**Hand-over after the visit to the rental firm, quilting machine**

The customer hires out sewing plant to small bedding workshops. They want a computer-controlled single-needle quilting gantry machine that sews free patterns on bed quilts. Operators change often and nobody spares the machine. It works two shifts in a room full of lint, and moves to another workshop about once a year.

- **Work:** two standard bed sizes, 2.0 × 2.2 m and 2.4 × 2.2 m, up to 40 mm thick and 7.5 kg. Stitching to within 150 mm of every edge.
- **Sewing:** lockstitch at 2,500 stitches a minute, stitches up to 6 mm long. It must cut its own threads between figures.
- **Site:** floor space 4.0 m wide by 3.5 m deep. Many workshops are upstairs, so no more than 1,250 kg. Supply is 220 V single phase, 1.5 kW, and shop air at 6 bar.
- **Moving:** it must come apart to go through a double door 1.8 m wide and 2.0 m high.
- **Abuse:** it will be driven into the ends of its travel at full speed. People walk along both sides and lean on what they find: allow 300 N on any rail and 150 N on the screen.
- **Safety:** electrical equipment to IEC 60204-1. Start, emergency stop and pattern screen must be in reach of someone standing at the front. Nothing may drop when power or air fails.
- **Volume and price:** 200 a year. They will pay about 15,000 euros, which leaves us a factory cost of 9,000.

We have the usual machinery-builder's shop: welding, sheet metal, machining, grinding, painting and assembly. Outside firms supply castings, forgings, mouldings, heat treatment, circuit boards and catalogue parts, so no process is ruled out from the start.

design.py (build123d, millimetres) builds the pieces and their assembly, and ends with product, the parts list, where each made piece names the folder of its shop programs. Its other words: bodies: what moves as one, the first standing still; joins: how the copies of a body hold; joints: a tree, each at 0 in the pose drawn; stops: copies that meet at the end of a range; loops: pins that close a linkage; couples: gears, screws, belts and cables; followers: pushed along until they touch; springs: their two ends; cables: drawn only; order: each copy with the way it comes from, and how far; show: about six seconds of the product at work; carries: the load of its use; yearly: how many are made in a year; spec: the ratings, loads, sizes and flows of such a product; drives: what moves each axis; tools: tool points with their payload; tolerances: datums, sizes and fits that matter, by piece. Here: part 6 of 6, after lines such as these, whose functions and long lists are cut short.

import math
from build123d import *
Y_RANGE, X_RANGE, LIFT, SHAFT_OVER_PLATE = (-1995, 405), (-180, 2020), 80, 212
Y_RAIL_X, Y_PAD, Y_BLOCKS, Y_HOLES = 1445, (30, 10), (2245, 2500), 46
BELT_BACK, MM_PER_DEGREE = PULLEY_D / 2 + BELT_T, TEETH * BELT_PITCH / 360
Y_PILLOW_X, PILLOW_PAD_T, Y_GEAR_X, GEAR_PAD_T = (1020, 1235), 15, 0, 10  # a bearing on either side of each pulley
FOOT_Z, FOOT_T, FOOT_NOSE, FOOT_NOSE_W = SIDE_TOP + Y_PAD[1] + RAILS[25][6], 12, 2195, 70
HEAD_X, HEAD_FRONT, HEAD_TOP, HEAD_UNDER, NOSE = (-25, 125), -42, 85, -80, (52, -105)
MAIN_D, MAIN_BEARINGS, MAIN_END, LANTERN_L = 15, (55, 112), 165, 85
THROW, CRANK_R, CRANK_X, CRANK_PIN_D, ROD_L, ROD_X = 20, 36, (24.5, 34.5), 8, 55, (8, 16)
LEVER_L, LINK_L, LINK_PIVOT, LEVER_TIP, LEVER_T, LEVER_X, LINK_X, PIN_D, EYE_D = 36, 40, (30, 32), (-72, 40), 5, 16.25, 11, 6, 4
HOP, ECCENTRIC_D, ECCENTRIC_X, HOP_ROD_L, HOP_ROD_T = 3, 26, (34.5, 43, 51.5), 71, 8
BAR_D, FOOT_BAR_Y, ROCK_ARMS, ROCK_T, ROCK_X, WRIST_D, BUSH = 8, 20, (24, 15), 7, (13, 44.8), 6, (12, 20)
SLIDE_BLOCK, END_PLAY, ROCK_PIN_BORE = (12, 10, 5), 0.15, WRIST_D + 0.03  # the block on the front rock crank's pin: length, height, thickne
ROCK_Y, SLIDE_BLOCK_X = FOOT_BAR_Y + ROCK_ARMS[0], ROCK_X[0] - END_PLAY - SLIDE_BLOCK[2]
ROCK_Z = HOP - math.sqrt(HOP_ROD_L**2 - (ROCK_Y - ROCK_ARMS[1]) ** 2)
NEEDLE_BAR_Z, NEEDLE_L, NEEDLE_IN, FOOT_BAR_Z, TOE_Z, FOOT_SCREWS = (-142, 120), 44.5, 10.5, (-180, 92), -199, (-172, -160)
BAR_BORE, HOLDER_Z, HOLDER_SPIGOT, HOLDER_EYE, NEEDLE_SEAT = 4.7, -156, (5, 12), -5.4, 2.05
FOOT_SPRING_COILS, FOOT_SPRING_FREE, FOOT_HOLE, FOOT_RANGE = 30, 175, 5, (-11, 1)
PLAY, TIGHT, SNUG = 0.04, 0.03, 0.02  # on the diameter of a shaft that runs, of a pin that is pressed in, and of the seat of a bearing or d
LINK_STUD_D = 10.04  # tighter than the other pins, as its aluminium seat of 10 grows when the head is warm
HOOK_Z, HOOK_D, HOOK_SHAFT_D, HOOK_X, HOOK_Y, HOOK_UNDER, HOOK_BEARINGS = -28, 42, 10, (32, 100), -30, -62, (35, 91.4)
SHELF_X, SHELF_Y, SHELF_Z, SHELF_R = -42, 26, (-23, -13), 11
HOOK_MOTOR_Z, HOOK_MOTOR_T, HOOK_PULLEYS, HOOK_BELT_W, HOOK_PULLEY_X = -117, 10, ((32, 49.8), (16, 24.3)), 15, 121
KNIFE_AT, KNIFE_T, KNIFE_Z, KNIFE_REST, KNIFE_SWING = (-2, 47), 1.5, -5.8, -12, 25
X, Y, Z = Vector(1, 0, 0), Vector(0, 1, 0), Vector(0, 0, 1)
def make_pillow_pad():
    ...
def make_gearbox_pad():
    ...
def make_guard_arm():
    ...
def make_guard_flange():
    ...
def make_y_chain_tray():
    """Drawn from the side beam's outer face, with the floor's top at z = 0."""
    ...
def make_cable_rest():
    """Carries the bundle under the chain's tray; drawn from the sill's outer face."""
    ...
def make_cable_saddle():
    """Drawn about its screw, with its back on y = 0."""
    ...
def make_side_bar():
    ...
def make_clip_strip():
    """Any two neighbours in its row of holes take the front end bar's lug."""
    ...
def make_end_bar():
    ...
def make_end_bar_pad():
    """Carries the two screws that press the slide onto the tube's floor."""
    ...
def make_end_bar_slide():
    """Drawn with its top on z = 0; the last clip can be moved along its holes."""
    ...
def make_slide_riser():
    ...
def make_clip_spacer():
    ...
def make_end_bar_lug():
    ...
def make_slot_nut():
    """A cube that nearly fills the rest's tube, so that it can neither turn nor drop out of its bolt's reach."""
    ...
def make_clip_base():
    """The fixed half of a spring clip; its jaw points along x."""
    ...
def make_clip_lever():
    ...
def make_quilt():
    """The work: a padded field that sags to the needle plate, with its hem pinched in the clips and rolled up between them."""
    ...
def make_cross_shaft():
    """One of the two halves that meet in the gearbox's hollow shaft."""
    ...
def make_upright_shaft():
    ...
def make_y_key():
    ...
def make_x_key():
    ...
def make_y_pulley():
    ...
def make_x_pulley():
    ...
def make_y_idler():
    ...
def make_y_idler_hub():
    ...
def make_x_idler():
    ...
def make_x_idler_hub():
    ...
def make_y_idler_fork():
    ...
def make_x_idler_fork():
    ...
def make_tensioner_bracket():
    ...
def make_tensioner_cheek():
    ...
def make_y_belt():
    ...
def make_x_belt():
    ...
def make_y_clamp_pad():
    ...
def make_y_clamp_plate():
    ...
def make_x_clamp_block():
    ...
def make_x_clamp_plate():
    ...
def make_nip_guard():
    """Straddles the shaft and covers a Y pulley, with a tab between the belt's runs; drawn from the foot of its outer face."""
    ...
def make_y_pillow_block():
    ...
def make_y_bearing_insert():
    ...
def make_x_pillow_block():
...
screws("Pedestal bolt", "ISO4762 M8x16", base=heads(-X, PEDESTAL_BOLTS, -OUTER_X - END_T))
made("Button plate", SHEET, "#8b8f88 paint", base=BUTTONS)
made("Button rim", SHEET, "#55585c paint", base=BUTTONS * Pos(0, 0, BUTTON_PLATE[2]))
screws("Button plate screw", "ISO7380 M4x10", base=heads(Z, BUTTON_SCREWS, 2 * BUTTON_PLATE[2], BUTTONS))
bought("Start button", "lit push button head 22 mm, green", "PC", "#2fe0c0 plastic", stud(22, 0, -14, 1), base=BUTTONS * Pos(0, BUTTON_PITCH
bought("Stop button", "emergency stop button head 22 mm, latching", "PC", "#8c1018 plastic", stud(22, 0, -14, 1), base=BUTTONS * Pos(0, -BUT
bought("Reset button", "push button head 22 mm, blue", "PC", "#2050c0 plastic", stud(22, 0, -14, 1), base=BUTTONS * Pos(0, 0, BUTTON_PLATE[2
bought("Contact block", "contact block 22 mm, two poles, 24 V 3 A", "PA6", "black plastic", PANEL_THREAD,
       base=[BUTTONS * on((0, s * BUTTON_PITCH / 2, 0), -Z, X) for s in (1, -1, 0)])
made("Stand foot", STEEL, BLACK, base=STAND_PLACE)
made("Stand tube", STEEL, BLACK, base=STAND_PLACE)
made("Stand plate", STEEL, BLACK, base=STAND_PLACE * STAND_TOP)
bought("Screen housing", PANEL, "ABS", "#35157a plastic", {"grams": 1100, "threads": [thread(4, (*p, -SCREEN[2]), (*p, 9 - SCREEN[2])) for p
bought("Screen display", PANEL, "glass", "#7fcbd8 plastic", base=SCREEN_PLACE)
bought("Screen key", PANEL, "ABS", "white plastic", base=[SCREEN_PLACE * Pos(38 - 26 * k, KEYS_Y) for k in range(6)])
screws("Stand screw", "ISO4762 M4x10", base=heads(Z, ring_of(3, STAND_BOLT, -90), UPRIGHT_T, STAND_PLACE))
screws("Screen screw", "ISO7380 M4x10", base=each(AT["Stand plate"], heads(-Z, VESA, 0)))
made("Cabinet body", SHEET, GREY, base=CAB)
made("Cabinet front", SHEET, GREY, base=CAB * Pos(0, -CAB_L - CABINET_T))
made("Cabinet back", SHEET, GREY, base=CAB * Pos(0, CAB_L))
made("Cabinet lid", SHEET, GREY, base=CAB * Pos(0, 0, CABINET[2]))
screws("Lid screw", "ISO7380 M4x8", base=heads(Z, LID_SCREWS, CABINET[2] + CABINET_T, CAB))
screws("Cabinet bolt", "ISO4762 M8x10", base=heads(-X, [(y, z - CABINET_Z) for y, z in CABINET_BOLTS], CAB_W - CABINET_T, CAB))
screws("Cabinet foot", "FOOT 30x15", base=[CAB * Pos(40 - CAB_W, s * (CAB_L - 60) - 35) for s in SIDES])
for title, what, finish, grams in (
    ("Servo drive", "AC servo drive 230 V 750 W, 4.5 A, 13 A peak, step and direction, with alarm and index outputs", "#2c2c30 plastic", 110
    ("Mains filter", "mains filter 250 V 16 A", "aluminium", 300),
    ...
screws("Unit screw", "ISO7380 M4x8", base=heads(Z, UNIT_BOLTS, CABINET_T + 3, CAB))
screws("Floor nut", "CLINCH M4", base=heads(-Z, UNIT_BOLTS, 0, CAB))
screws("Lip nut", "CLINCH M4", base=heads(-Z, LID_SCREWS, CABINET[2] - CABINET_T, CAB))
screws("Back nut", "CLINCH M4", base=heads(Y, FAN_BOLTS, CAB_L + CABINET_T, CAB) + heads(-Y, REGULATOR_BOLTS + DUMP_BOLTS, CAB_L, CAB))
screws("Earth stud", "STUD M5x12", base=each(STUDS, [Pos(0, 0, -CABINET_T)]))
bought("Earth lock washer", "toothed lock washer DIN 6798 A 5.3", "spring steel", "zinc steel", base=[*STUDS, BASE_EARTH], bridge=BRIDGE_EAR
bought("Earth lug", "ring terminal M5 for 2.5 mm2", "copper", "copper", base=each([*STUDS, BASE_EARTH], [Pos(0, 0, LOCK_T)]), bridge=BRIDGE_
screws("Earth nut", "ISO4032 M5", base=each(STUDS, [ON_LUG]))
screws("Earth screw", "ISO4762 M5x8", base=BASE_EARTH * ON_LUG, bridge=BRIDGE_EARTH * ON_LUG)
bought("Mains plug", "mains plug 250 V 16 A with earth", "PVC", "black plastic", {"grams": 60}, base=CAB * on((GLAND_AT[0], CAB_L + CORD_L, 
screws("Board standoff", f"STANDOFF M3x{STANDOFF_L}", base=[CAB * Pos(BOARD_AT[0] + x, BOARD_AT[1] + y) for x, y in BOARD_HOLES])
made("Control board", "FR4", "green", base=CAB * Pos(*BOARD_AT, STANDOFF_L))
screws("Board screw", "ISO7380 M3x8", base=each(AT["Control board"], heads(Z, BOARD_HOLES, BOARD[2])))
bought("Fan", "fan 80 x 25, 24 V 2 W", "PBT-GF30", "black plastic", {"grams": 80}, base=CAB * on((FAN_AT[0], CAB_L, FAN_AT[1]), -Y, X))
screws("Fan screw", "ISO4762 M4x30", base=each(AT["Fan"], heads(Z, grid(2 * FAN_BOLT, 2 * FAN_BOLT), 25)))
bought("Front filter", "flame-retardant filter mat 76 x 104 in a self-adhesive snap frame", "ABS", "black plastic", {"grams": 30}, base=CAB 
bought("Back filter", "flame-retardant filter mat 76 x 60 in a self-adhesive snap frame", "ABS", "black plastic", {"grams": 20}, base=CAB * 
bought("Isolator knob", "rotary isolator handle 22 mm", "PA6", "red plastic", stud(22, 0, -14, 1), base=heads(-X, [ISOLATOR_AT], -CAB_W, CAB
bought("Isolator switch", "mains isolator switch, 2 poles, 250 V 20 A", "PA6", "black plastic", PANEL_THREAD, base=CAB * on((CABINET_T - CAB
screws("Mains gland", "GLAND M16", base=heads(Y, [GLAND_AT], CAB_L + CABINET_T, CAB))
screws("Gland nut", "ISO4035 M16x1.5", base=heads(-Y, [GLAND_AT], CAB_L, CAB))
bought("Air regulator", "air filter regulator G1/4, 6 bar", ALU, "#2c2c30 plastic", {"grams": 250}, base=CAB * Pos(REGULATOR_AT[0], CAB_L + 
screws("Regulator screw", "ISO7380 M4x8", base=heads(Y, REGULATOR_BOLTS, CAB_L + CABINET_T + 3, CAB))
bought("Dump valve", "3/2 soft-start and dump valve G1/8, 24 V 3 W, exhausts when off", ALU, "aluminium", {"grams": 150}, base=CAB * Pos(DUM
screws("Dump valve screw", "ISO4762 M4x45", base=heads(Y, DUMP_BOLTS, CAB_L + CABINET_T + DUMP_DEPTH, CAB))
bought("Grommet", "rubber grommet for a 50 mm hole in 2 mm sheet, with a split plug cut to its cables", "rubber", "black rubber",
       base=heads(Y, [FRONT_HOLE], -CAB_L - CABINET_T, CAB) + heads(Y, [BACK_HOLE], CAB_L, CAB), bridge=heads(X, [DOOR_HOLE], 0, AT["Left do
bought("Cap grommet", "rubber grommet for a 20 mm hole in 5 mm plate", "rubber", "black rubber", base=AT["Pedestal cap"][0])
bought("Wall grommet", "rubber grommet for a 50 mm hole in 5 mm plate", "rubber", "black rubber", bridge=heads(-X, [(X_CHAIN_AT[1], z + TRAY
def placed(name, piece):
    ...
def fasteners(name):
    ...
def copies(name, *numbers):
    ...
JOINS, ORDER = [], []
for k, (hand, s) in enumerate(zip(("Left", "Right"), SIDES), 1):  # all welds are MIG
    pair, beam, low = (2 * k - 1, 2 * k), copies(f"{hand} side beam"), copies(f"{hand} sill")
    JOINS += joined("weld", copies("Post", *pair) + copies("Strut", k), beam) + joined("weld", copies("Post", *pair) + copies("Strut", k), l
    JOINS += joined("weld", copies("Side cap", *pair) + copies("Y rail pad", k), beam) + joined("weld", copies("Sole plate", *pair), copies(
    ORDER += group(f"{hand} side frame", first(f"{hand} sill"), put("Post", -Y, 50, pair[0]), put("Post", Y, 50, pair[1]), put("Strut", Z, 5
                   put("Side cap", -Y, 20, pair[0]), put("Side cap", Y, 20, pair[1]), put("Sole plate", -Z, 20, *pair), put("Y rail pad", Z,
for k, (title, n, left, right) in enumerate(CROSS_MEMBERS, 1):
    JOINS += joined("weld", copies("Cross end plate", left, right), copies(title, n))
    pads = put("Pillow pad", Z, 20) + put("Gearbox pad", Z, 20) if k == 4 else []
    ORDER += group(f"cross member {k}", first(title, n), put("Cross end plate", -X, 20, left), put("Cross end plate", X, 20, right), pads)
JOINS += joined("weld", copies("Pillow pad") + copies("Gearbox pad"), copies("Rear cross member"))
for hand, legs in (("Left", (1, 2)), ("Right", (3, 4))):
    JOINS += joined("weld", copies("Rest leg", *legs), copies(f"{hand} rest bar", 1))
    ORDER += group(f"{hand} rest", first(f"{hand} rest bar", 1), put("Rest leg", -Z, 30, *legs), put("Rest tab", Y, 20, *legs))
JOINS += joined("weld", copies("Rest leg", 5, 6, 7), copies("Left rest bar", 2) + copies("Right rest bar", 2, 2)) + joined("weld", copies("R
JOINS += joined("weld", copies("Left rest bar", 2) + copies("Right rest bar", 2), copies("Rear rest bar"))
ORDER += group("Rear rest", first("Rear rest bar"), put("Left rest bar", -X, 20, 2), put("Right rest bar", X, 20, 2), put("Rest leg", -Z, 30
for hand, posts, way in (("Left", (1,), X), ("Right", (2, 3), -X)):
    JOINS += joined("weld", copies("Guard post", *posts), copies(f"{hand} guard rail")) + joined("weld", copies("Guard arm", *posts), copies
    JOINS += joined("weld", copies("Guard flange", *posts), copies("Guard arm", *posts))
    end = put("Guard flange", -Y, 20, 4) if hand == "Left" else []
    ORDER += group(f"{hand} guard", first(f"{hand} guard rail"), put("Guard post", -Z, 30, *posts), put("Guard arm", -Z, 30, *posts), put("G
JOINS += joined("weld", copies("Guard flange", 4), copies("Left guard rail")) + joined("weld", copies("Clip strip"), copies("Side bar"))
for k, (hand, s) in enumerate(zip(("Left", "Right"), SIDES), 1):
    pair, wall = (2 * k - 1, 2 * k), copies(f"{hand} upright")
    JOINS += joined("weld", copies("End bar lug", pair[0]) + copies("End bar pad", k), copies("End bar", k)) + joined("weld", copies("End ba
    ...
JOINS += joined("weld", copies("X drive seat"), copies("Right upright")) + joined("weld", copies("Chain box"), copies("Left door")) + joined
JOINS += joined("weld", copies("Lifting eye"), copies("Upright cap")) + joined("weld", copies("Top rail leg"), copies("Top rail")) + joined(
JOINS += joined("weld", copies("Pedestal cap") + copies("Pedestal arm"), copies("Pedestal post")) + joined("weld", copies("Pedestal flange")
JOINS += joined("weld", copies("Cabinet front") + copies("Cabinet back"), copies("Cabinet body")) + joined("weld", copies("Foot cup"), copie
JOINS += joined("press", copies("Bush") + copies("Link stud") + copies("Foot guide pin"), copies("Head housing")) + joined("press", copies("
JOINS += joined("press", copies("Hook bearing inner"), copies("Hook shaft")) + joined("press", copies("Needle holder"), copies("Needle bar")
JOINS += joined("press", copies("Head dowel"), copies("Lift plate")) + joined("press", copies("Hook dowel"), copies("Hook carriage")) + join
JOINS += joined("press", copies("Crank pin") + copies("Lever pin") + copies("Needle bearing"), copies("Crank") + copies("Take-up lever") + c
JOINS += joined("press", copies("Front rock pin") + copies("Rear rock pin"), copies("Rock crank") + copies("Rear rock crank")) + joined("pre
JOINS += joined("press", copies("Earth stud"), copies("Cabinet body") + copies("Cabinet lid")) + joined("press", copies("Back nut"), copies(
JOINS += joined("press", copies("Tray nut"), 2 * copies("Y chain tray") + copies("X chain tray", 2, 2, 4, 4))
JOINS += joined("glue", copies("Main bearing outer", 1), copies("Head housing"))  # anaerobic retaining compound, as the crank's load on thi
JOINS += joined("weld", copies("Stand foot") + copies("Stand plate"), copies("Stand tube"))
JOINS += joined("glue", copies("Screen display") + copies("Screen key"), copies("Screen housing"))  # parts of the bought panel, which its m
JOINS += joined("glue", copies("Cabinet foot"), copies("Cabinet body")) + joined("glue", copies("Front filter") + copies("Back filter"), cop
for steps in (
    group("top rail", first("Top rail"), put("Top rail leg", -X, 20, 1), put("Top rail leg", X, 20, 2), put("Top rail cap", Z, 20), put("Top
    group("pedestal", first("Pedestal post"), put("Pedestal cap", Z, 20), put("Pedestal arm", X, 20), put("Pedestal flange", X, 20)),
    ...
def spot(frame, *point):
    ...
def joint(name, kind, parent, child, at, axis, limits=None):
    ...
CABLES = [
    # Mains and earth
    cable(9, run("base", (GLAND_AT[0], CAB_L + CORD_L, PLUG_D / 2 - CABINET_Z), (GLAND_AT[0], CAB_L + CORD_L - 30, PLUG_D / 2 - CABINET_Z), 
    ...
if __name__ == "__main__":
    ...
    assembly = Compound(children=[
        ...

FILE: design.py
        *placed("Guard arm", make_guard_arm()),  # Guard arm
        *placed("Guard flange", make_guard_flange()),  # Guard flange
        *fasteners("Guard bolt"),  # Guard bolt
        *placed("Cable duct", make_cable_duct()),  # Cable duct
        *fasteners("Duct screw"),  # Duct screw
        *placed("Cable saddle", make_cable_saddle()),  # Cable saddle
        *fasteners("Saddle screw"),  # Saddle screw
        *placed("Cable rest", make_cable_rest()),  # Cable rest
        *fasteners("Cable rest screw"),  # Cable rest screw
        *placed("Side bar", make_side_bar()),  # Side bar
        *placed("Clip strip", make_clip_strip()),  # Clip strip
        *placed("Slot nut", make_slot_nut()),  # Slot nut
        *fasteners("Side bar bolt"),  # Side bar bolt
        *placed("End bar", make_end_bar()),  # End bar
        *placed("End bar pad", make_end_bar_pad()),  # End bar pad
        *placed("End bar slide", make_end_bar_slide()),  # End bar slide
        *placed("Slide riser", make_slide_riser()),  # Slide riser
        *placed("Clip spacer", make_clip_spacer()),  # Clip spacer
        *fasteners("Slide screw"),  # Slide screw
        *placed("End bar lug", make_end_bar_lug()),  # End bar lug
        *fasteners("Lug screw"),  # Lug screw
        *placed("Clip base", make_clip_base()),  # Clip base
        *placed("Clip lever", make_clip_lever()),  # Clip lever
        *fasteners("Side clip screw"),  # Side clip screw
        *fasteners("End clip screw"),  # End clip screw
        *fasteners("Slide clip screw"),  # Slide clip screw
        *placed("Quilt", make_quilt()),  # Quilt
        *placed("Y rail", make_y_rail()),  # Y rail
        *fasteners("Y rail screw"),  # Y rail screw
        *placed("Y block", make_y_block()),  # Y block
        *placed("Pillow pad", make_pillow_pad()),  # Pillow pad
        *placed("Gearbox pad", make_gearbox_pad()),  # Gearbox pad
        *placed("Cross shaft", make_cross_shaft()),  # Cross shaft
        *placed("Y key", make_y_key()),  # Y key
        *placed("Y gear motor", make_y_gear_motor()),  # Y gear motor
        *placed("Y gear output", make_y_gear_output()),  # Y gear output
        *fasteners("Y gearbox screw"),  # Y gearbox screw
        *placed("Y pillow block", make_y_pillow_block()),  # Y pillow block
        *placed("Y bearing insert", make_y_bearing_insert()),  # Y bearing insert
        *placed("Y pulley", make_y_pulley()),  # Y pulley
        *placed("Y belt", make_y_belt()),  # Y belt
        *placed("Tensioner bracket", make_tensioner_bracket()),  # Tensioner bracket
        *placed("Tensioner cheek", make_tensioner_cheek()),  # Tensioner cheek
        *fasteners("Tensioner screw"),  # Tensioner screw
        *placed("Y idler fork", make_y_idler_fork()),  # Y idler fork
        *placed("Y idler hub", make_y_idler_hub()),  # Y idler hub
        *placed("Y idler", make_y_idler()),  # Y idler
        *fasteners("Y idler axle, thread lock"),  # Y idler axle, thread lock
        *fasteners("Tension bolt"),  # Tension bolt
        *fasteners("Tension nut"),  # Tension nut
        *fasteners("Fork lock nut"),  # Fork lock nut
        *placed("Y clamp pad", make_y_clamp_pad()),  # Y clamp pad
        *placed("Y clamp plate", make_y_clamp_plate()),  # Y clamp plate
        *fasteners("Y clamp washer"),  # Y clamp washer
        *fasteners("Y clamp screw"),  # Y clamp screw
        *placed("Nip guard", make_nip_guard()),  # Nip guard
        *fasteners("Nip guard screw"),  # Nip guard screw
        *placed("Left upright", make_left_upright()),  # Left upright
        *placed("Right upright", make_right_upright()),  # Right upright
        *placed("Left upright foot", make_left_upright_foot()),  # Left upright foot
        *placed("Right upright foot", make_right_upright_foot()),  # Right upright foot
        *placed("Upright cap", make_upright_cap()),  # Upright cap
        *placed("Lifting eye", make_lifting_eye()),  # Lifting eye
        *placed("Y striker", make_y_striker()),  # Y striker
        *fasteners("Y block screw"),  # Y block screw
        *fasteners("Y slot washer"),  # Y slot washer
        *fasteners("Y slot screw"),  # Y slot screw
        *placed("Left door", make_left_door()),  # Left door
        *placed("Right door", make_right_door()),  # Right door
        *fasteners("Door screw, thread lock"),  # Door screw, thread lock
        *placed("Shoe", make_shoe()),  # Shoe
        *fasteners("Shoe screw, thread lock"),  # Shoe screw, thread lock
        *placed("Lower beam", make_lower_beam()),  # Lower beam
        *placed("Upper beam", make_upper_beam()),  # Upper beam
        *placed("Beam end plate", make_beam_end_plate()),  # Beam end plate
        *fasteners("Beam bolt, thread lock"),  # Beam bolt, thread lock
        *fasteners("Beam dowel"),  # Beam dowel
        *placed("X rail pad", make_x_rail_pad()),  # X rail pad
        *placed("X rail", make_x_rail()),  # X rail
        *fasteners("X rail screw"),  # X rail screw
        *placed("X block", make_x_block()),  # X block
        *placed("Y stop", make_y_stop()),  # Y stop
        *placed("Y buffer", make_y_buffer()),  # Y buffer
        *fasteners("Y stop screw"),  # Y stop screw
        *placed("X stop", make_x_stop()),  # X stop
        *placed("X buffer", make_x_buffer()),  # X buffer
        *fasteners("X stop screw"),  # X stop screw
        *placed("Switch dog", make_switch_dog()),  # Switch dog
        *fasteners("Dog screw, thread lock"),  # Dog screw, thread lock
        *placed("Home switch", make_home_switch()),  # Home switch
        *placed("Switch nut", make_switch_nut()),  # Switch nut
        *placed("Top rail foot", make_top_rail_foot()),  # Top rail foot
        *placed("Top rail leg", make_top_rail_leg()),  # Top rail leg
        *placed("Top rail cap", make_top_rail_cap()),  # Top rail cap
        *placed("Top rail", make_top_rail()),  # Top rail
        *fasteners("Top rail screw, thread lock"),  # Top rail screw, thread lock
        *placed("X drive seat", make_x_drive_seat()),  # X drive seat
        *placed("Upright shaft", make_upright_shaft()),  # Upright shaft
        *placed("X key", make_x_key()),  # X key
        *placed("X gear motor", make_x_gear_motor()),  # X gear motor
        *placed("X gear output", make_x_gear_output()),  # X gear output
        *fasteners("X gearbox screw"),  # X gearbox screw
        *placed("X pillow block", make_x_pillow_block()),  # X pillow block
        *placed("X bearing insert", make_x_bearing_insert()),  # X bearing insert
        *fasteners("Pillow washer"),  # Pillow washer
        *fasteners("Pillow bolt"),  # Pillow bolt
        *placed("X pulley", make_x_pulley()),  # X pulley
        *fasteners("Insert set screw, thread lock"),  # Insert set screw, thread lock
        *fasteners("Pulley set screw, thread lock"),  # Pulley set screw, thread lock
        *placed("X belt", make_x_belt()),  # X belt
        *placed("X idler fork", make_x_idler_fork()),  # X idler fork
        *placed("X idler hub", make_x_idler_hub()),  # X idler hub
        *placed("X idler", make_x_idler()),  # X idler
        *fasteners("X idler axle, thread lock"),  # X idler axle, thread lock
        *placed("X drive guard", make_x_drive_guard()),  # X drive guard
        *fasteners("X guard screw, thread lock"),  # X guard screw, thread lock
        *placed("Head carriage", make_head_carriage()),  # Head carriage
        *placed("Hook carriage", make_hook_carriage()),  # Hook carriage
        *fasteners("X block screw"),  # X block screw
        *placed("X clamp block", make_x_clamp_block()),  # X clamp block
        *placed("X clamp plate", make_x_clamp_plate()),  # X clamp plate
        *fasteners("Head clamp screw, thread lock"),  # Head clamp screw, thread lock
        *fasteners("Hook clamp washer"),  # Hook clamp washer
        *fasteners("Hook clamp screw, thread lock"),  # Hook clamp screw, thread lock
        *placed("Tow arm", make_tow_arm()),  # Tow arm
        *fasteners("Tow arm screw, thread lock"),  # Tow arm screw, thread lock
        *placed("Z rail", make_z_rail()),  # Z rail
        *fasteners("Z rail screw"),  # Z rail screw
        *placed("Z block", make_z_block()),  # Z block
        *placed("Lift stop", make_lift_stop()),  # Lift stop
        *fasteners("Lift stop screw"),  # Lift stop screw
        *fasteners("Depth screw"),  # Depth screw
        *fasteners("Depth lock nut"),  # Depth lock nut
        *placed("Z buffer", make_z_buffer()),  # Z buffer
        *placed("Lift plate", make_lift_plate()),  # Lift plate
        *placed("Lift striker", make_lift_striker()),  # Lift striker
        *fasteners("Striker screw, thread lock"),  # Striker screw, thread lock
        *fasteners("Head dowel"),  # Head dowel
        *fasteners("Z block screw"),  # Z block screw
        *placed("Cylinder plate", make_cylinder_plate()),  # Cylinder plate
        *fasteners("Cylinder plate screw"),  # Cylinder plate screw
        *placed("Lift cylinder", make_lift_cylinder()),  # Lift cylinder
        *placed("Cylinder rod", make_cylinder_rod()),  # Cylinder rod
        *placed("Cylinder nut", make_cylinder_nut()),  # Cylinder nut
        *fasteners("Cylinder rod nut"),  # Cylinder rod nut
        *placed("Lift valve", make_lift_valve()),  # Lift valve
        *fasteners("Valve screw"),  # Valve screw
        *placed("Junction box", make_junction_box()),  # Junction box
        *fasteners("Junction box screw"),  # Junction box screw
        *placed("Carriage cover", make_carriage_cover()),  # Carriage cover
        *fasteners("Carriage cover screw, thread lock"),  # Carriage cover screw, thread lock
        *placed("Y chain tray", make_y_chain_tray()),  # Y chain tray
        *placed("X chain tray", make_x_chain_tray()),  # X chain tray
        *fasteners("Tray screw, thread lock"),  # Tray screw, thread lock
        *placed("Y cable chain", make_y_cable_chain()),  # Y cable chain
        *placed("X cable chain", make_x_cable_chain()),  # X cable chain
        *placed("Z cable chain", make_z_cable_chain()),  # Z cable chain
        *placed("Y chain end", make_y_chain_end()),  # Y chain end
        *placed("X chain end", make_x_chain_end()),  # X chain end
        *placed("Z chain end", make_z_chain_end()),  # Z chain end
        *fasteners("Chain foot screw"),  # Chain foot screw
        *fasteners("Tray nut"),  # Tray nut
        *fasteners("Chain end screw, thread lock"),  # Chain end screw, thread lock
        *fasteners("Tow screw, thread lock"),  # Tow screw, thread lock
        *placed("Chain box", make_chain_box()),  # Chain box
        *placed("Z chain bracket", make_z_chain_bracket()),  # Z chain bracket
        *fasteners("Z bracket screw, thread lock"),  # Z bracket screw, thread lock
        *placed("Z chain post", make_z_chain_post()),  # Z chain post
        *fasteners("Z post screw, thread lock"),  # Z post screw, thread lock
        *placed("Belt cover", make_belt_cover()),  # Belt cover
        *fasteners("Belt cover screw"),  # Belt cover screw
        *placed("Head housing", make_head_housing()),  # Head housing
        *fasteners("Head screw"),  # Head screw
        *placed("Face cover", make_face_cover()),  # Face cover
        *fasteners("Face cover screw"),  # Face cover screw
        *placed("Front plate", make_front_plate()),  # Front plate
        *fasteners("Front plate screw, thread lock"),  # Front plate screw, thread lock
        *placed("Thread tensioner", make_thread_tensioner()),  # Thread tensioner
        *placed("Thread eyelet", make_thread_eyelet()),  # Thread eyelet
        *placed("Take-up guard", make_take_up_guard()),  # Take-up guard
        *fasteners("Take-up guard screw, thread lock"),  # Take-up guard screw, thread lock
        *placed("Oil cup", make_oil_cup()),  # Oil cup
        *placed("Work lamp", make_work_lamp()),  # Work lamp
        *fasteners("Lamp screw"),  # Lamp screw
        *placed("Bush", make_bush()),  # Bush
        *placed("Main bearing outer", make_main_bearing_outer()),  # Main bearing outer
        *placed("Main bearing inner", make_main_bearing_inner()),  # Main bearing inner
        *placed("Main disc spring", make_main_disc_spring()),  # Main disc spring
        *placed("Main shaft", make_main_shaft()),  # Main shaft
        *placed("Crank", make_crank()),  # Crank
        *fasteners("Crank set screw, thread lock"),  # Crank set screw, thread lock
        *placed("Crank pin", make_crank_pin()),  # Crank pin
        *placed("Eccentric", make_eccentric()),  # Eccentric
        *fasteners("Eccentric set screw, thread lock"),  # Eccentric set screw, thread lock
        *placed("Motor lantern", make_motor_lantern()),  # Motor lantern
        *placed("Needle motor", make_needle_motor()),  # Needle motor
        *placed("Needle motor rotor", make_needle_motor_rotor()),  # Needle motor rotor
        *fasteners("Needle motor screw"),  # Needle motor screw
        *placed("Coupling", make_coupling()),  # Coupling
        *fasteners("Coupling set screw, thread lock"),  # Coupling set screw, thread lock
        *placed("Needle rod", make_needle_rod()),  # Needle rod
        *placed("Needle bearing", make_needle_bearing()),  # Needle bearing
        *placed("Wrist bush", make_wrist_bush()),  # Wrist bush
        *placed("Needle bar", make_needle_bar()),  # Needle bar
        *placed("Needle holder", make_needle_holder()),  # Needle holder
        *placed("Needle bar clamp", make_needle_bar_clamp()),  # Needle bar clamp
        *placed("Needle", make_needle()),  # Needle
        *fasteners("Needle screw"),  # Needle screw
        *placed("Take-up lever", make_take_up_lever()),  # Take-up lever
        *placed("Take-up eyelet", make_take_up_eyelet()),  # Take-up eyelet
        *placed("Lever pin", make_lever_pin()),  # Lever pin
        *placed("Take-up link", make_take_up_link()),  # Take-up link
        *placed("Link stud", make_link_stud()),  # Link stud
        *placed("Hop rod", make_hop_rod()),  # Hop rod
        *placed("Rock shaft", make_rock_shaft()),  # Rock shaft
        *placed("Rock crank", make_rock_crank()),  # Rock crank
        *placed("Rear rock crank", make_rear_rock_crank()),  # Rear rock crank
        *fasteners("Front rock pin"),  # Front rock pin
        *fasteners("Rear rock pin"),  # Rear rock pin
        *placed("Set collar", make_set_collar()),  # Set collar
        *fasteners("Rock shaft screw, thread lock"),  # Rock shaft screw, thread lock
        *placed("Foot bar", make_foot_bar()),  # Foot bar
        *placed("Foot bar block", make_foot_bar_block()),  # Foot bar block
        *placed("Slide block", make_slide_block()),  # Slide block
        *placed("Foot bar collar", make_foot_bar_collar()),  # Foot bar collar
        *placed("Foot spring", make_foot_spring()),  # Foot spring
        *fasteners("Foot guide pin"),  # Foot guide pin
        *fasteners("Needle bar screw, thread lock"),  # Needle bar screw, thread lock
        *fasteners("Foot bar screw, thread lock"),  # Foot bar screw, thread lock
        *placed("Presser foot", make_presser_foot()),  # Presser foot
        *placed("Foot cup", make_foot_cup()),  # Foot cup
        *fasteners("Presser foot screw"),  # Presser foot screw
        *placed("Thread mast", make_thread_mast()),  # Thread mast
        *fasteners("Mast stud, thread lock"),  # Mast stud, thread lock
        *placed("Spool tray", make_spool_tray()),  # Spool tray
        *placed("Thread guide", make_thread_guide()),  # Thread guide
        *fasteners("Tray set screw, thread lock"),  # Tray set screw, thread lock
        *fasteners("Guide set screw, thread lock"),  # Guide set screw, thread lock
        *placed("Guide eyelet", make_guide_eyelet()),  # Guide eyelet
        *fasteners("Spool pin"),  # Spool pin
        *placed("Thread cone", make_thread_cone()),  # Thread cone
        *placed("Hook housing", make_hook_housing()),  # Hook housing
        *fasteners("Hook housing screw"),  # Hook housing screw
        *fasteners("Hook dowel"),  # Hook dowel
        *placed("Hook bearing outer", make_hook_bearing_outer()),  # Hook bearing outer
        *placed("Hook bearing inner", make_hook_bearing_inner()),  # Hook bearing inner
        *placed("Hook disc spring", make_hook_disc_spring()),  # Hook disc spring
        *placed("Hook shaft", make_hook_shaft()),  # Hook shaft
        *placed("Rotary hook", make_rotary_hook()),  # Rotary hook
        *fasteners("Hook set screw, thread lock"),  # Hook set screw, thread lock
        *placed("Bobbin basket", make_bobbin_basket()),  # Bobbin basket
        *placed("Bobbin case", make_bobbin_case()),  # Bobbin case
        *placed("Basket finger", make_basket_finger()),  # Basket finger
        *fasteners("Finger screw"),  # Finger screw
        *placed("Needle plate", make_needle_plate()),  # Needle plate
        *fasteners("Needle plate screw"),  # Needle plate screw
        *placed("Fixed knife", make_fixed_knife()),  # Fixed knife
        *placed("Knife clamp", make_knife_clamp()),  # Knife clamp
        *fasteners("Fixed knife screw"),  # Fixed knife screw
        *placed("Trimmer solenoid", make_trimmer_solenoid()),  # Trimmer solenoid
        *fasteners("Solenoid screw"),  # Solenoid screw

        *placed("Solenoid rotor", make_solenoid_rotor()),  # Solenoid rotor
        *placed("Moving knife", make_moving_knife()),  # Moving knife
        *fasteners("Knife screw, thread lock"),  # Knife screw, thread lock
        *placed("Hook motor plate", make_hook_motor_plate()),  # Hook motor plate
        *fasteners("Hook plate washer"),  # Hook plate washer
        *fasteners("Hook plate screw"),  # Hook plate screw
        *placed("Hook motor", make_hook_motor()),  # Hook motor
        *placed("Hook motor rotor", make_hook_motor_rotor()),  # Hook motor rotor
        *fasteners("Hook motor screw"),  # Hook motor screw
        *placed("Motor pulley", make_motor_pulley()),  # Motor pulley
        *placed("Hook pulley", make_hook_pulley()),  # Hook pulley
        *fasteners("Small pulley screw, thread lock"),  # Small pulley screw, thread lock
        *placed("Hook belt", make_hook_belt()),  # Hook belt
        *placed("Hook belt guard", make_hook_belt_guard()),  # Hook belt guard
        *fasteners("Hook guard screw, thread lock"),  # Hook guard screw, thread lock
        *placed("Pedestal post", make_pedestal_post()),  # Pedestal post
        *placed("Pedestal arm", make_pedestal_arm()),  # Pedestal arm
        *placed("Pedestal flange", make_pedestal_flange()),  # Pedestal flange
        *placed("Pedestal cap", make_pedestal_cap()),  # Pedestal cap
        *fasteners("Pedestal bolt"),  # Pedestal bolt
        *placed("Button plate", make_button_plate()),  # Button plate
        *placed("Button rim", make_button_rim()),  # Button rim
        *fasteners("Button plate screw"),  # Button plate screw
        *placed("Start button", make_start_button()),  # Start button
        *placed("Stop button", make_stop_button()),  # Stop button
        *placed("Reset button", make_reset_button()),  # Reset button
        *placed("Contact block", make_contact_block()),  # Contact block
        *placed("Stand foot", make_stand_foot()),  # Stand foot
        *placed("Stand tube", make_stand_tube()),  # Stand tube
        *placed("Stand plate", make_stand_plate()),  # Stand plate
        *placed("Screen housing", make_screen_housing()),  # Screen housing
        *placed("Screen display", make_screen_display()),  # Screen display
        *placed("Screen key", make_screen_key()),  # Screen key
        *fasteners("Stand screw"),  # Stand screw
        *fasteners("Screen screw"),  # Screen screw
        *placed("Cabinet body", make_cabinet_body()),  # Cabinet body
        *placed("Cabinet front", make_cabinet_front()),  # Cabinet front
        *placed("Cabinet back", make_cabinet_back()),  # Cabinet back
        *placed("Cabinet lid", make_cabinet_lid()),  # Cabinet lid
        *fasteners("Lid screw"),  # Lid screw
        *fasteners("Cabinet bolt"),  # Cabinet bolt
        *fasteners("Cabinet foot"),  # Cabinet foot
        *placed("Servo drive", make_servo_drive()),  # Servo drive
        *placed("Mains filter", make_mains_filter()),  # Mains filter
        *placed("Circuit breaker", make_circuit_breaker()),  # Circuit breaker
        *placed("Contactor", make_contactor()),  # Contactor
        *placed("Safety relay", make_safety_relay()),  # Safety relay
        *placed("Power supply", make_power_supply()),  # Power supply
        *placed("Terminal strip", make_terminal_strip()),  # Terminal strip
        *fasteners("Unit screw"),  # Unit screw
        *fasteners("Floor nut"),  # Floor nut
        *fasteners("Lip nut"),  # Lip nut
        *fasteners("Back nut"),  # Back nut
        *fasteners("Earth stud"),  # Earth stud
        *placed("Earth lock washer", make_earth_lock_washer()),  # Earth lock washer
        *placed("Earth lug", make_earth_lug()),  # Earth lug
        *fasteners("Earth nut"),  # Earth nut
        *fasteners("Earth screw"),  # Earth screw
        *placed("Mains plug", make_mains_plug()),  # Mains plug
        *fasteners("Board standoff"),  # Board standoff
        *placed("Control board", make_control_board()),  # Control board
        *fasteners("Board screw"),  # Board screw
        *placed("Fan", make_fan()),  # Fan
        *fasteners("Fan screw"),  # Fan screw
        *placed("Front filter", make_front_filter()),  # Front filter
        *placed("Back filter", make_back_filter()),  # Back filter
        *placed("Isolator knob", make_isolator_knob()),  # Isolator knob
        *placed("Isolator switch", make_isolator_switch()),  # Isolator switch
        *fasteners("Mains gland"),  # Mains gland
        *fasteners("Gland nut"),  # Gland nut
        *placed("Air regulator", make_air_regulator()),  # Air regulator
        *fasteners("Regulator screw"),  # Regulator screw
        *placed("Dump valve", make_dump_valve()),  # Dump valve
        *fasteners("Dump valve screw"),  # Dump valve screw
        *placed("Grommet", make_grommet()),  # Grommet
        *placed("Cap grommet", make_cap_grommet()),  # Cap grommet
        *placed("Wall grommet", make_wall_grommet()),  # Wall grommet
    ])

# Head and hook hang on a belt each. While it sews the controller slows into corners at 2.5 m/s2 at most, which shifts them under 0.05 against each other.
STITCHES, START, DIAMOND = 22, (500, -500), 62
product = {
    "name": "CNC single-needle quilting gantry machine",
    "yearly": 200,

    "pieces": PIECES,
    "bodies": BODIES,
    "joins": JOINS,
    "joints": [
        joint("Y", "slide", "base", "bridge", [Y_RAIL_X, Y_BLOCKS[0], FOOT_Z - 25], Y, Y_RANGE),
        joint("X", "slide", "bridge", "head_carriage", spot(AT["X block"][6], 0, 0, 10), X, X_RANGE),  # over the clips and side bars the head must be up, which the controller sees to
        joint("X hook", "slide", "bridge", "hook_carriage", spot(AT["X block"][2], 0, 0, 10), X, X_RANGE),
        joint("Z", "slide", "head_carriage", "head", spot(AT["Z block"][0], 0, 0, 10), Z, (-LIFT, 0)),
        joint("needle", "hinge", "head", "main_shaft", spot(HEAD, MAIN_BEARINGS[0], 0, 0), X),
        joint("hook", "hinge", "hook_carriage", "hook_shaft", spot(HOOK_AXIS, HOOK_BEARINGS[0], 0, 0), X),
        joint("trimmer", "hinge", "hook_carriage", "knife", spot(HOOK, *KNIFE_AT, SHELF_Z[0]), Z, (0, KNIFE_SWING)),
        joint("Y shaft", "hinge", "base", "y_shaft", spot(Y_SHAFT, Y_GEAR_X, 0, 0), X),
        joint("left idler", "hinge", "base", "left_idler", spot(Y_IDLERS[0], 0, 0, 0), X),
        joint("right idler", "hinge", "base", "right_idler", spot(Y_IDLERS[1], 0, 0, 0), X),
        joint("X shaft", "hinge", "bridge", "x_shaft", spot(X_SHAFT, 0, 0, 0), Z),
        joint("lower idler", "hinge", "bridge", "lower_idler", spot(X_IDLERS[0], 0, 0, 0), Z),
        joint("upper idler", "hinge", "bridge", "upper_idler", spot(X_IDLERS[1], 0, 0, 0), Z),
        joint("hook rotor", "hinge", "hook_carriage", "hook_rotor", spot(HOOK, HOOK_X[1], 0, HOOK_MOTOR_Z), X),
        joint("needle rod", "hinge", "main_shaft", "needle_rod", spot(HEAD, sum(ROD_X) / 2, *CRANK_PIN), X),
        joint("needle bar", "slide", "head", "needle_bar", spot(HEAD, 0, 0, NOSE[1] + 10), Z),
        joint("take-up", "hinge", "main_shaft", "take_up", spot(HEAD, LEVER_X + LEVER_T / 2, *CRANK_PIN), X),
        joint("take-up link", "hinge", "head", "take_up_link", spot(HEAD, LINK_X + LEVER_T / 2, *LINK_PIVOT), X),
        joint("hop rod", "hinge", "main_shaft", "hop_rod", spot(HEAD, ECCENTRIC_X[0] + 4, 0, HOP), X),
        joint("rock shaft", "hinge", "head", "rock_shaft", spot(HEAD, ROCK_BUSHES[0] + 10, ROCK_Y, ROCK_Z), X),
        joint("foot block", "slide", "head", "foot_block", spot(HEAD, 0, *ROCK_PIN), Z),
        joint("slide block", "slide", "foot_block", "slide_block", spot(AT["Slide block"][0], SLIDE_BLOCK[2] / 2, 0, 0), Y),
        joint("foot", "slide", "head", "foot_bar", spot(HEAD, 0, FOOT_BAR_Y, NOSE[1] + 10), Z, FOOT_RANGE),
    ],
    "loops": [
        {"between": ["needle_rod", "needle_bar"], "at": spot(HEAD, sum(ROD_X) / 2, *WRIST), "axis": [1, 0, 0]},
        {"between": ["take_up_link", "take_up"], "at": spot(HEAD, LINK_X + LEVER_T / 2, *KNEE), "axis": [1, 0, 0]},
        {"between": ["hop_rod", "rock_shaft"], "at": spot(HEAD, ECCENTRIC_X[0] + 5, *HOP_PIN), "axis": [1, 0, 0]},
        {"between": ["slide_block", "rock_shaft"], "at": spot(AT["Slide block"][0], SLIDE_BLOCK[2] / 2, 0, 0), "axis": [1, 0, 0]},
    ],
    "followers": [{"joint": "foot", "between": ["Foot bar collar-1", "Foot bar block-1"], "toward": -1}],
    "springs": [{"copy": "Foot spring-1", "from": ["foot_bar", spot(HEAD, 0, FOOT_BAR_Y, FOOT_SPRING_Z[0])], "to": ["head", spot(HEAD, 0, FOOT_BAR_Y, FOOT_SPRING_Z[1])]}],
    "couples": [
        {"follows": "Y shaft", "drive": "Y", "ratio": -1 / MM_PER_DEGREE, "between": ["Y pulley-1", "Y clamp plate-1"], "belt": "Y belt-1"},
        {"follows": "left idler", "drive": "Y shaft", "between": ["Y idler-1", "Y pulley-1"], "belt": "Y belt-1"},
        {"follows": "right idler", "drive": "Y shaft", "between": ["Y idler-2", "Y pulley-2"], "belt": "Y belt-2"},
        {"follows": "X shaft", "drive": "X", "ratio": 1 / MM_PER_DEGREE, "between": ["X pulley-2", "X clamp plate-2"], "belt": "X belt-2"},
        {"follows": "X hook", "drive": "X shaft", "ratio": MM_PER_DEGREE, "between": ["X clamp plate-1", "X pulley-1"], "belt": "X belt-1"},
        {"follows": "lower idler", "drive": "X shaft", "between": ["X idler-1", "X pulley-1"], "belt": "X belt-1"},
        {"follows": "upper idler", "drive": "X shaft", "between": ["X idler-2", "X pulley-2"], "belt": "X belt-2"},
        {"follows": "hook rotor", "drive": "hook", "ratio": HOOK_PULLEYS[1][0] / HOOK_PULLEYS[0][0], "between": ["Motor pulley-1", "Hook pulley-1"], "belt": "Hook belt-1"},
    ],
    "stops": [
        {"joint": "Y", "at": Y_RANGE[0], "between": ["Y striker-1", "Y buffer-1"]},
        {"joint": "Y", "at": Y_RANGE[1], "between": ["Y striker-2", "Y buffer-2"]},
        {"joint": "X", "at": X_RANGE[0], "between": ["Head carriage-1", "X buffer-5"]},
        {"joint": "X", "at": X_RANGE[1], "between": ["Head carriage-1", "X buffer-6"]},
        {"joint": "Z", "at": -LIFT, "between": ["Lift striker-1", "Depth screw-1"]},
        {"joint": "Z", "at": 0, "between": ["Lift striker-1", "Z buffer-1"]},
    ],
    "drives": [
        {"joint": "Y", "by": ["Y gear motor-1", "Y gear output-1"], "rated": 700, "peak": 2100, "speed": 400},
        {"joint": "X", "by": ["X gear motor-1", "X gear output-1"], "rated": 370, "peak": 1100, "speed": 400},
        {"joint": "Z", "by": ["Lift cylinder-1", "Cylinder rod-1"], "rated": 400, "peak": 410, "speed": 50},
        {"joint": "needle", "by": ["Needle motor-1", "Needle motor rotor-1"], "rated": 2.4, "peak": 7.2, "speed": 2500 * 6},
        {"joint": "hook", "by": ["Hook motor-1", "Hook motor rotor-1"], "rated": 0.6, "peak": 1.8, "speed": 5000 * 6},
        {"joint": "trimmer", "by": ["Trimmer solenoid-1", "Solenoid rotor-1"], "rated": 0.4, "peak": 0.4, "speed": 350},
    ],
    "tools": [{"on": "Needle-1", "at": spot(HEAD, 0, 0, HOLDER_Z + NEEDLE_IN - NEEDLE_L), "payload_kg": 0}],  # the needle carries nothing: the quilt hangs in the frame
    "carries": [{"on": copies("Side bar"), "newtons": 75}],  # the quilt's weight, which hangs from the clips on all four bars
    "tolerances": {  # the linkage's pins and the needle holder are held by their press fits alone
        "Crank pin": {"features": [{"at": [sum(x) / 2, 0, d / 2], "size": "h5"} for x, d in ((ROD_X, CRANK_PIN_D), (CRANK_X, CRANK_PIN_D - 1 + TIGHT))]},
        "Lever pin": {"features": [{"at": [TAKE_UP_X, 0, (PIN_D - 1 + TIGHT) / 2], "size": "h5"}]},
        "Take-up lever": {"features": [{"at": [TAKE_UP_X, 0, LEVER_L], "size": "H6"}]},
        "Link stud": {"features": [{"at": [NOSE[0], 0, LINK_STUD_D / 2], "size": "h5"}]},
        "Needle bar": {"features": [{"at": [0, 0, NEEDLE_BAR_Z[0] + HOLDER_SPIGOT[1] / 2], "size": [0, 0.02]}]},  # reamed, and outside the hardened length
        "Needle holder": {"features": [{"at": [(HOLDER_SPIGOT[0] + TIGHT) / 2, 0, NEEDLE_BAR_Z[0] + HOLDER_SPIGOT[1] / 2], "size": "h5"}]},
        "together": [["Beam end plate", "Left upright"], ["Beam end plate", "Right upright"]],
    },
    "cables": CABLES,
    "order": ORDER,
    "show": [
        {"move": {"X": START[0], "Y": START[1], "Z": -LIFT}, "seconds": 1.6, "steady": True},
        *[{"move": {"X": START[0] + DIAMOND * x, "Y": START[1] + DIAMOND * y, "needle": 360 * STITCHES * k, "hook": 720 * STITCHES * k}, "seconds": 0.9}
          for k, (x, y) in enumerate([(1, -1), (2, 0), (1, 1), (0, 0)], 1)],
        {"move": {"trimmer": KNIFE_SWING}, "seconds": 0.2},
        {"move": {"trimmer": 0, "Z": 0, "Y": 0, "X": 0}, "seconds": 1.6, "steady": True},
    ],
    "spec": {"grams": 1000000, "volts": 220, "watts": 1500, "rpm": 2500},
}
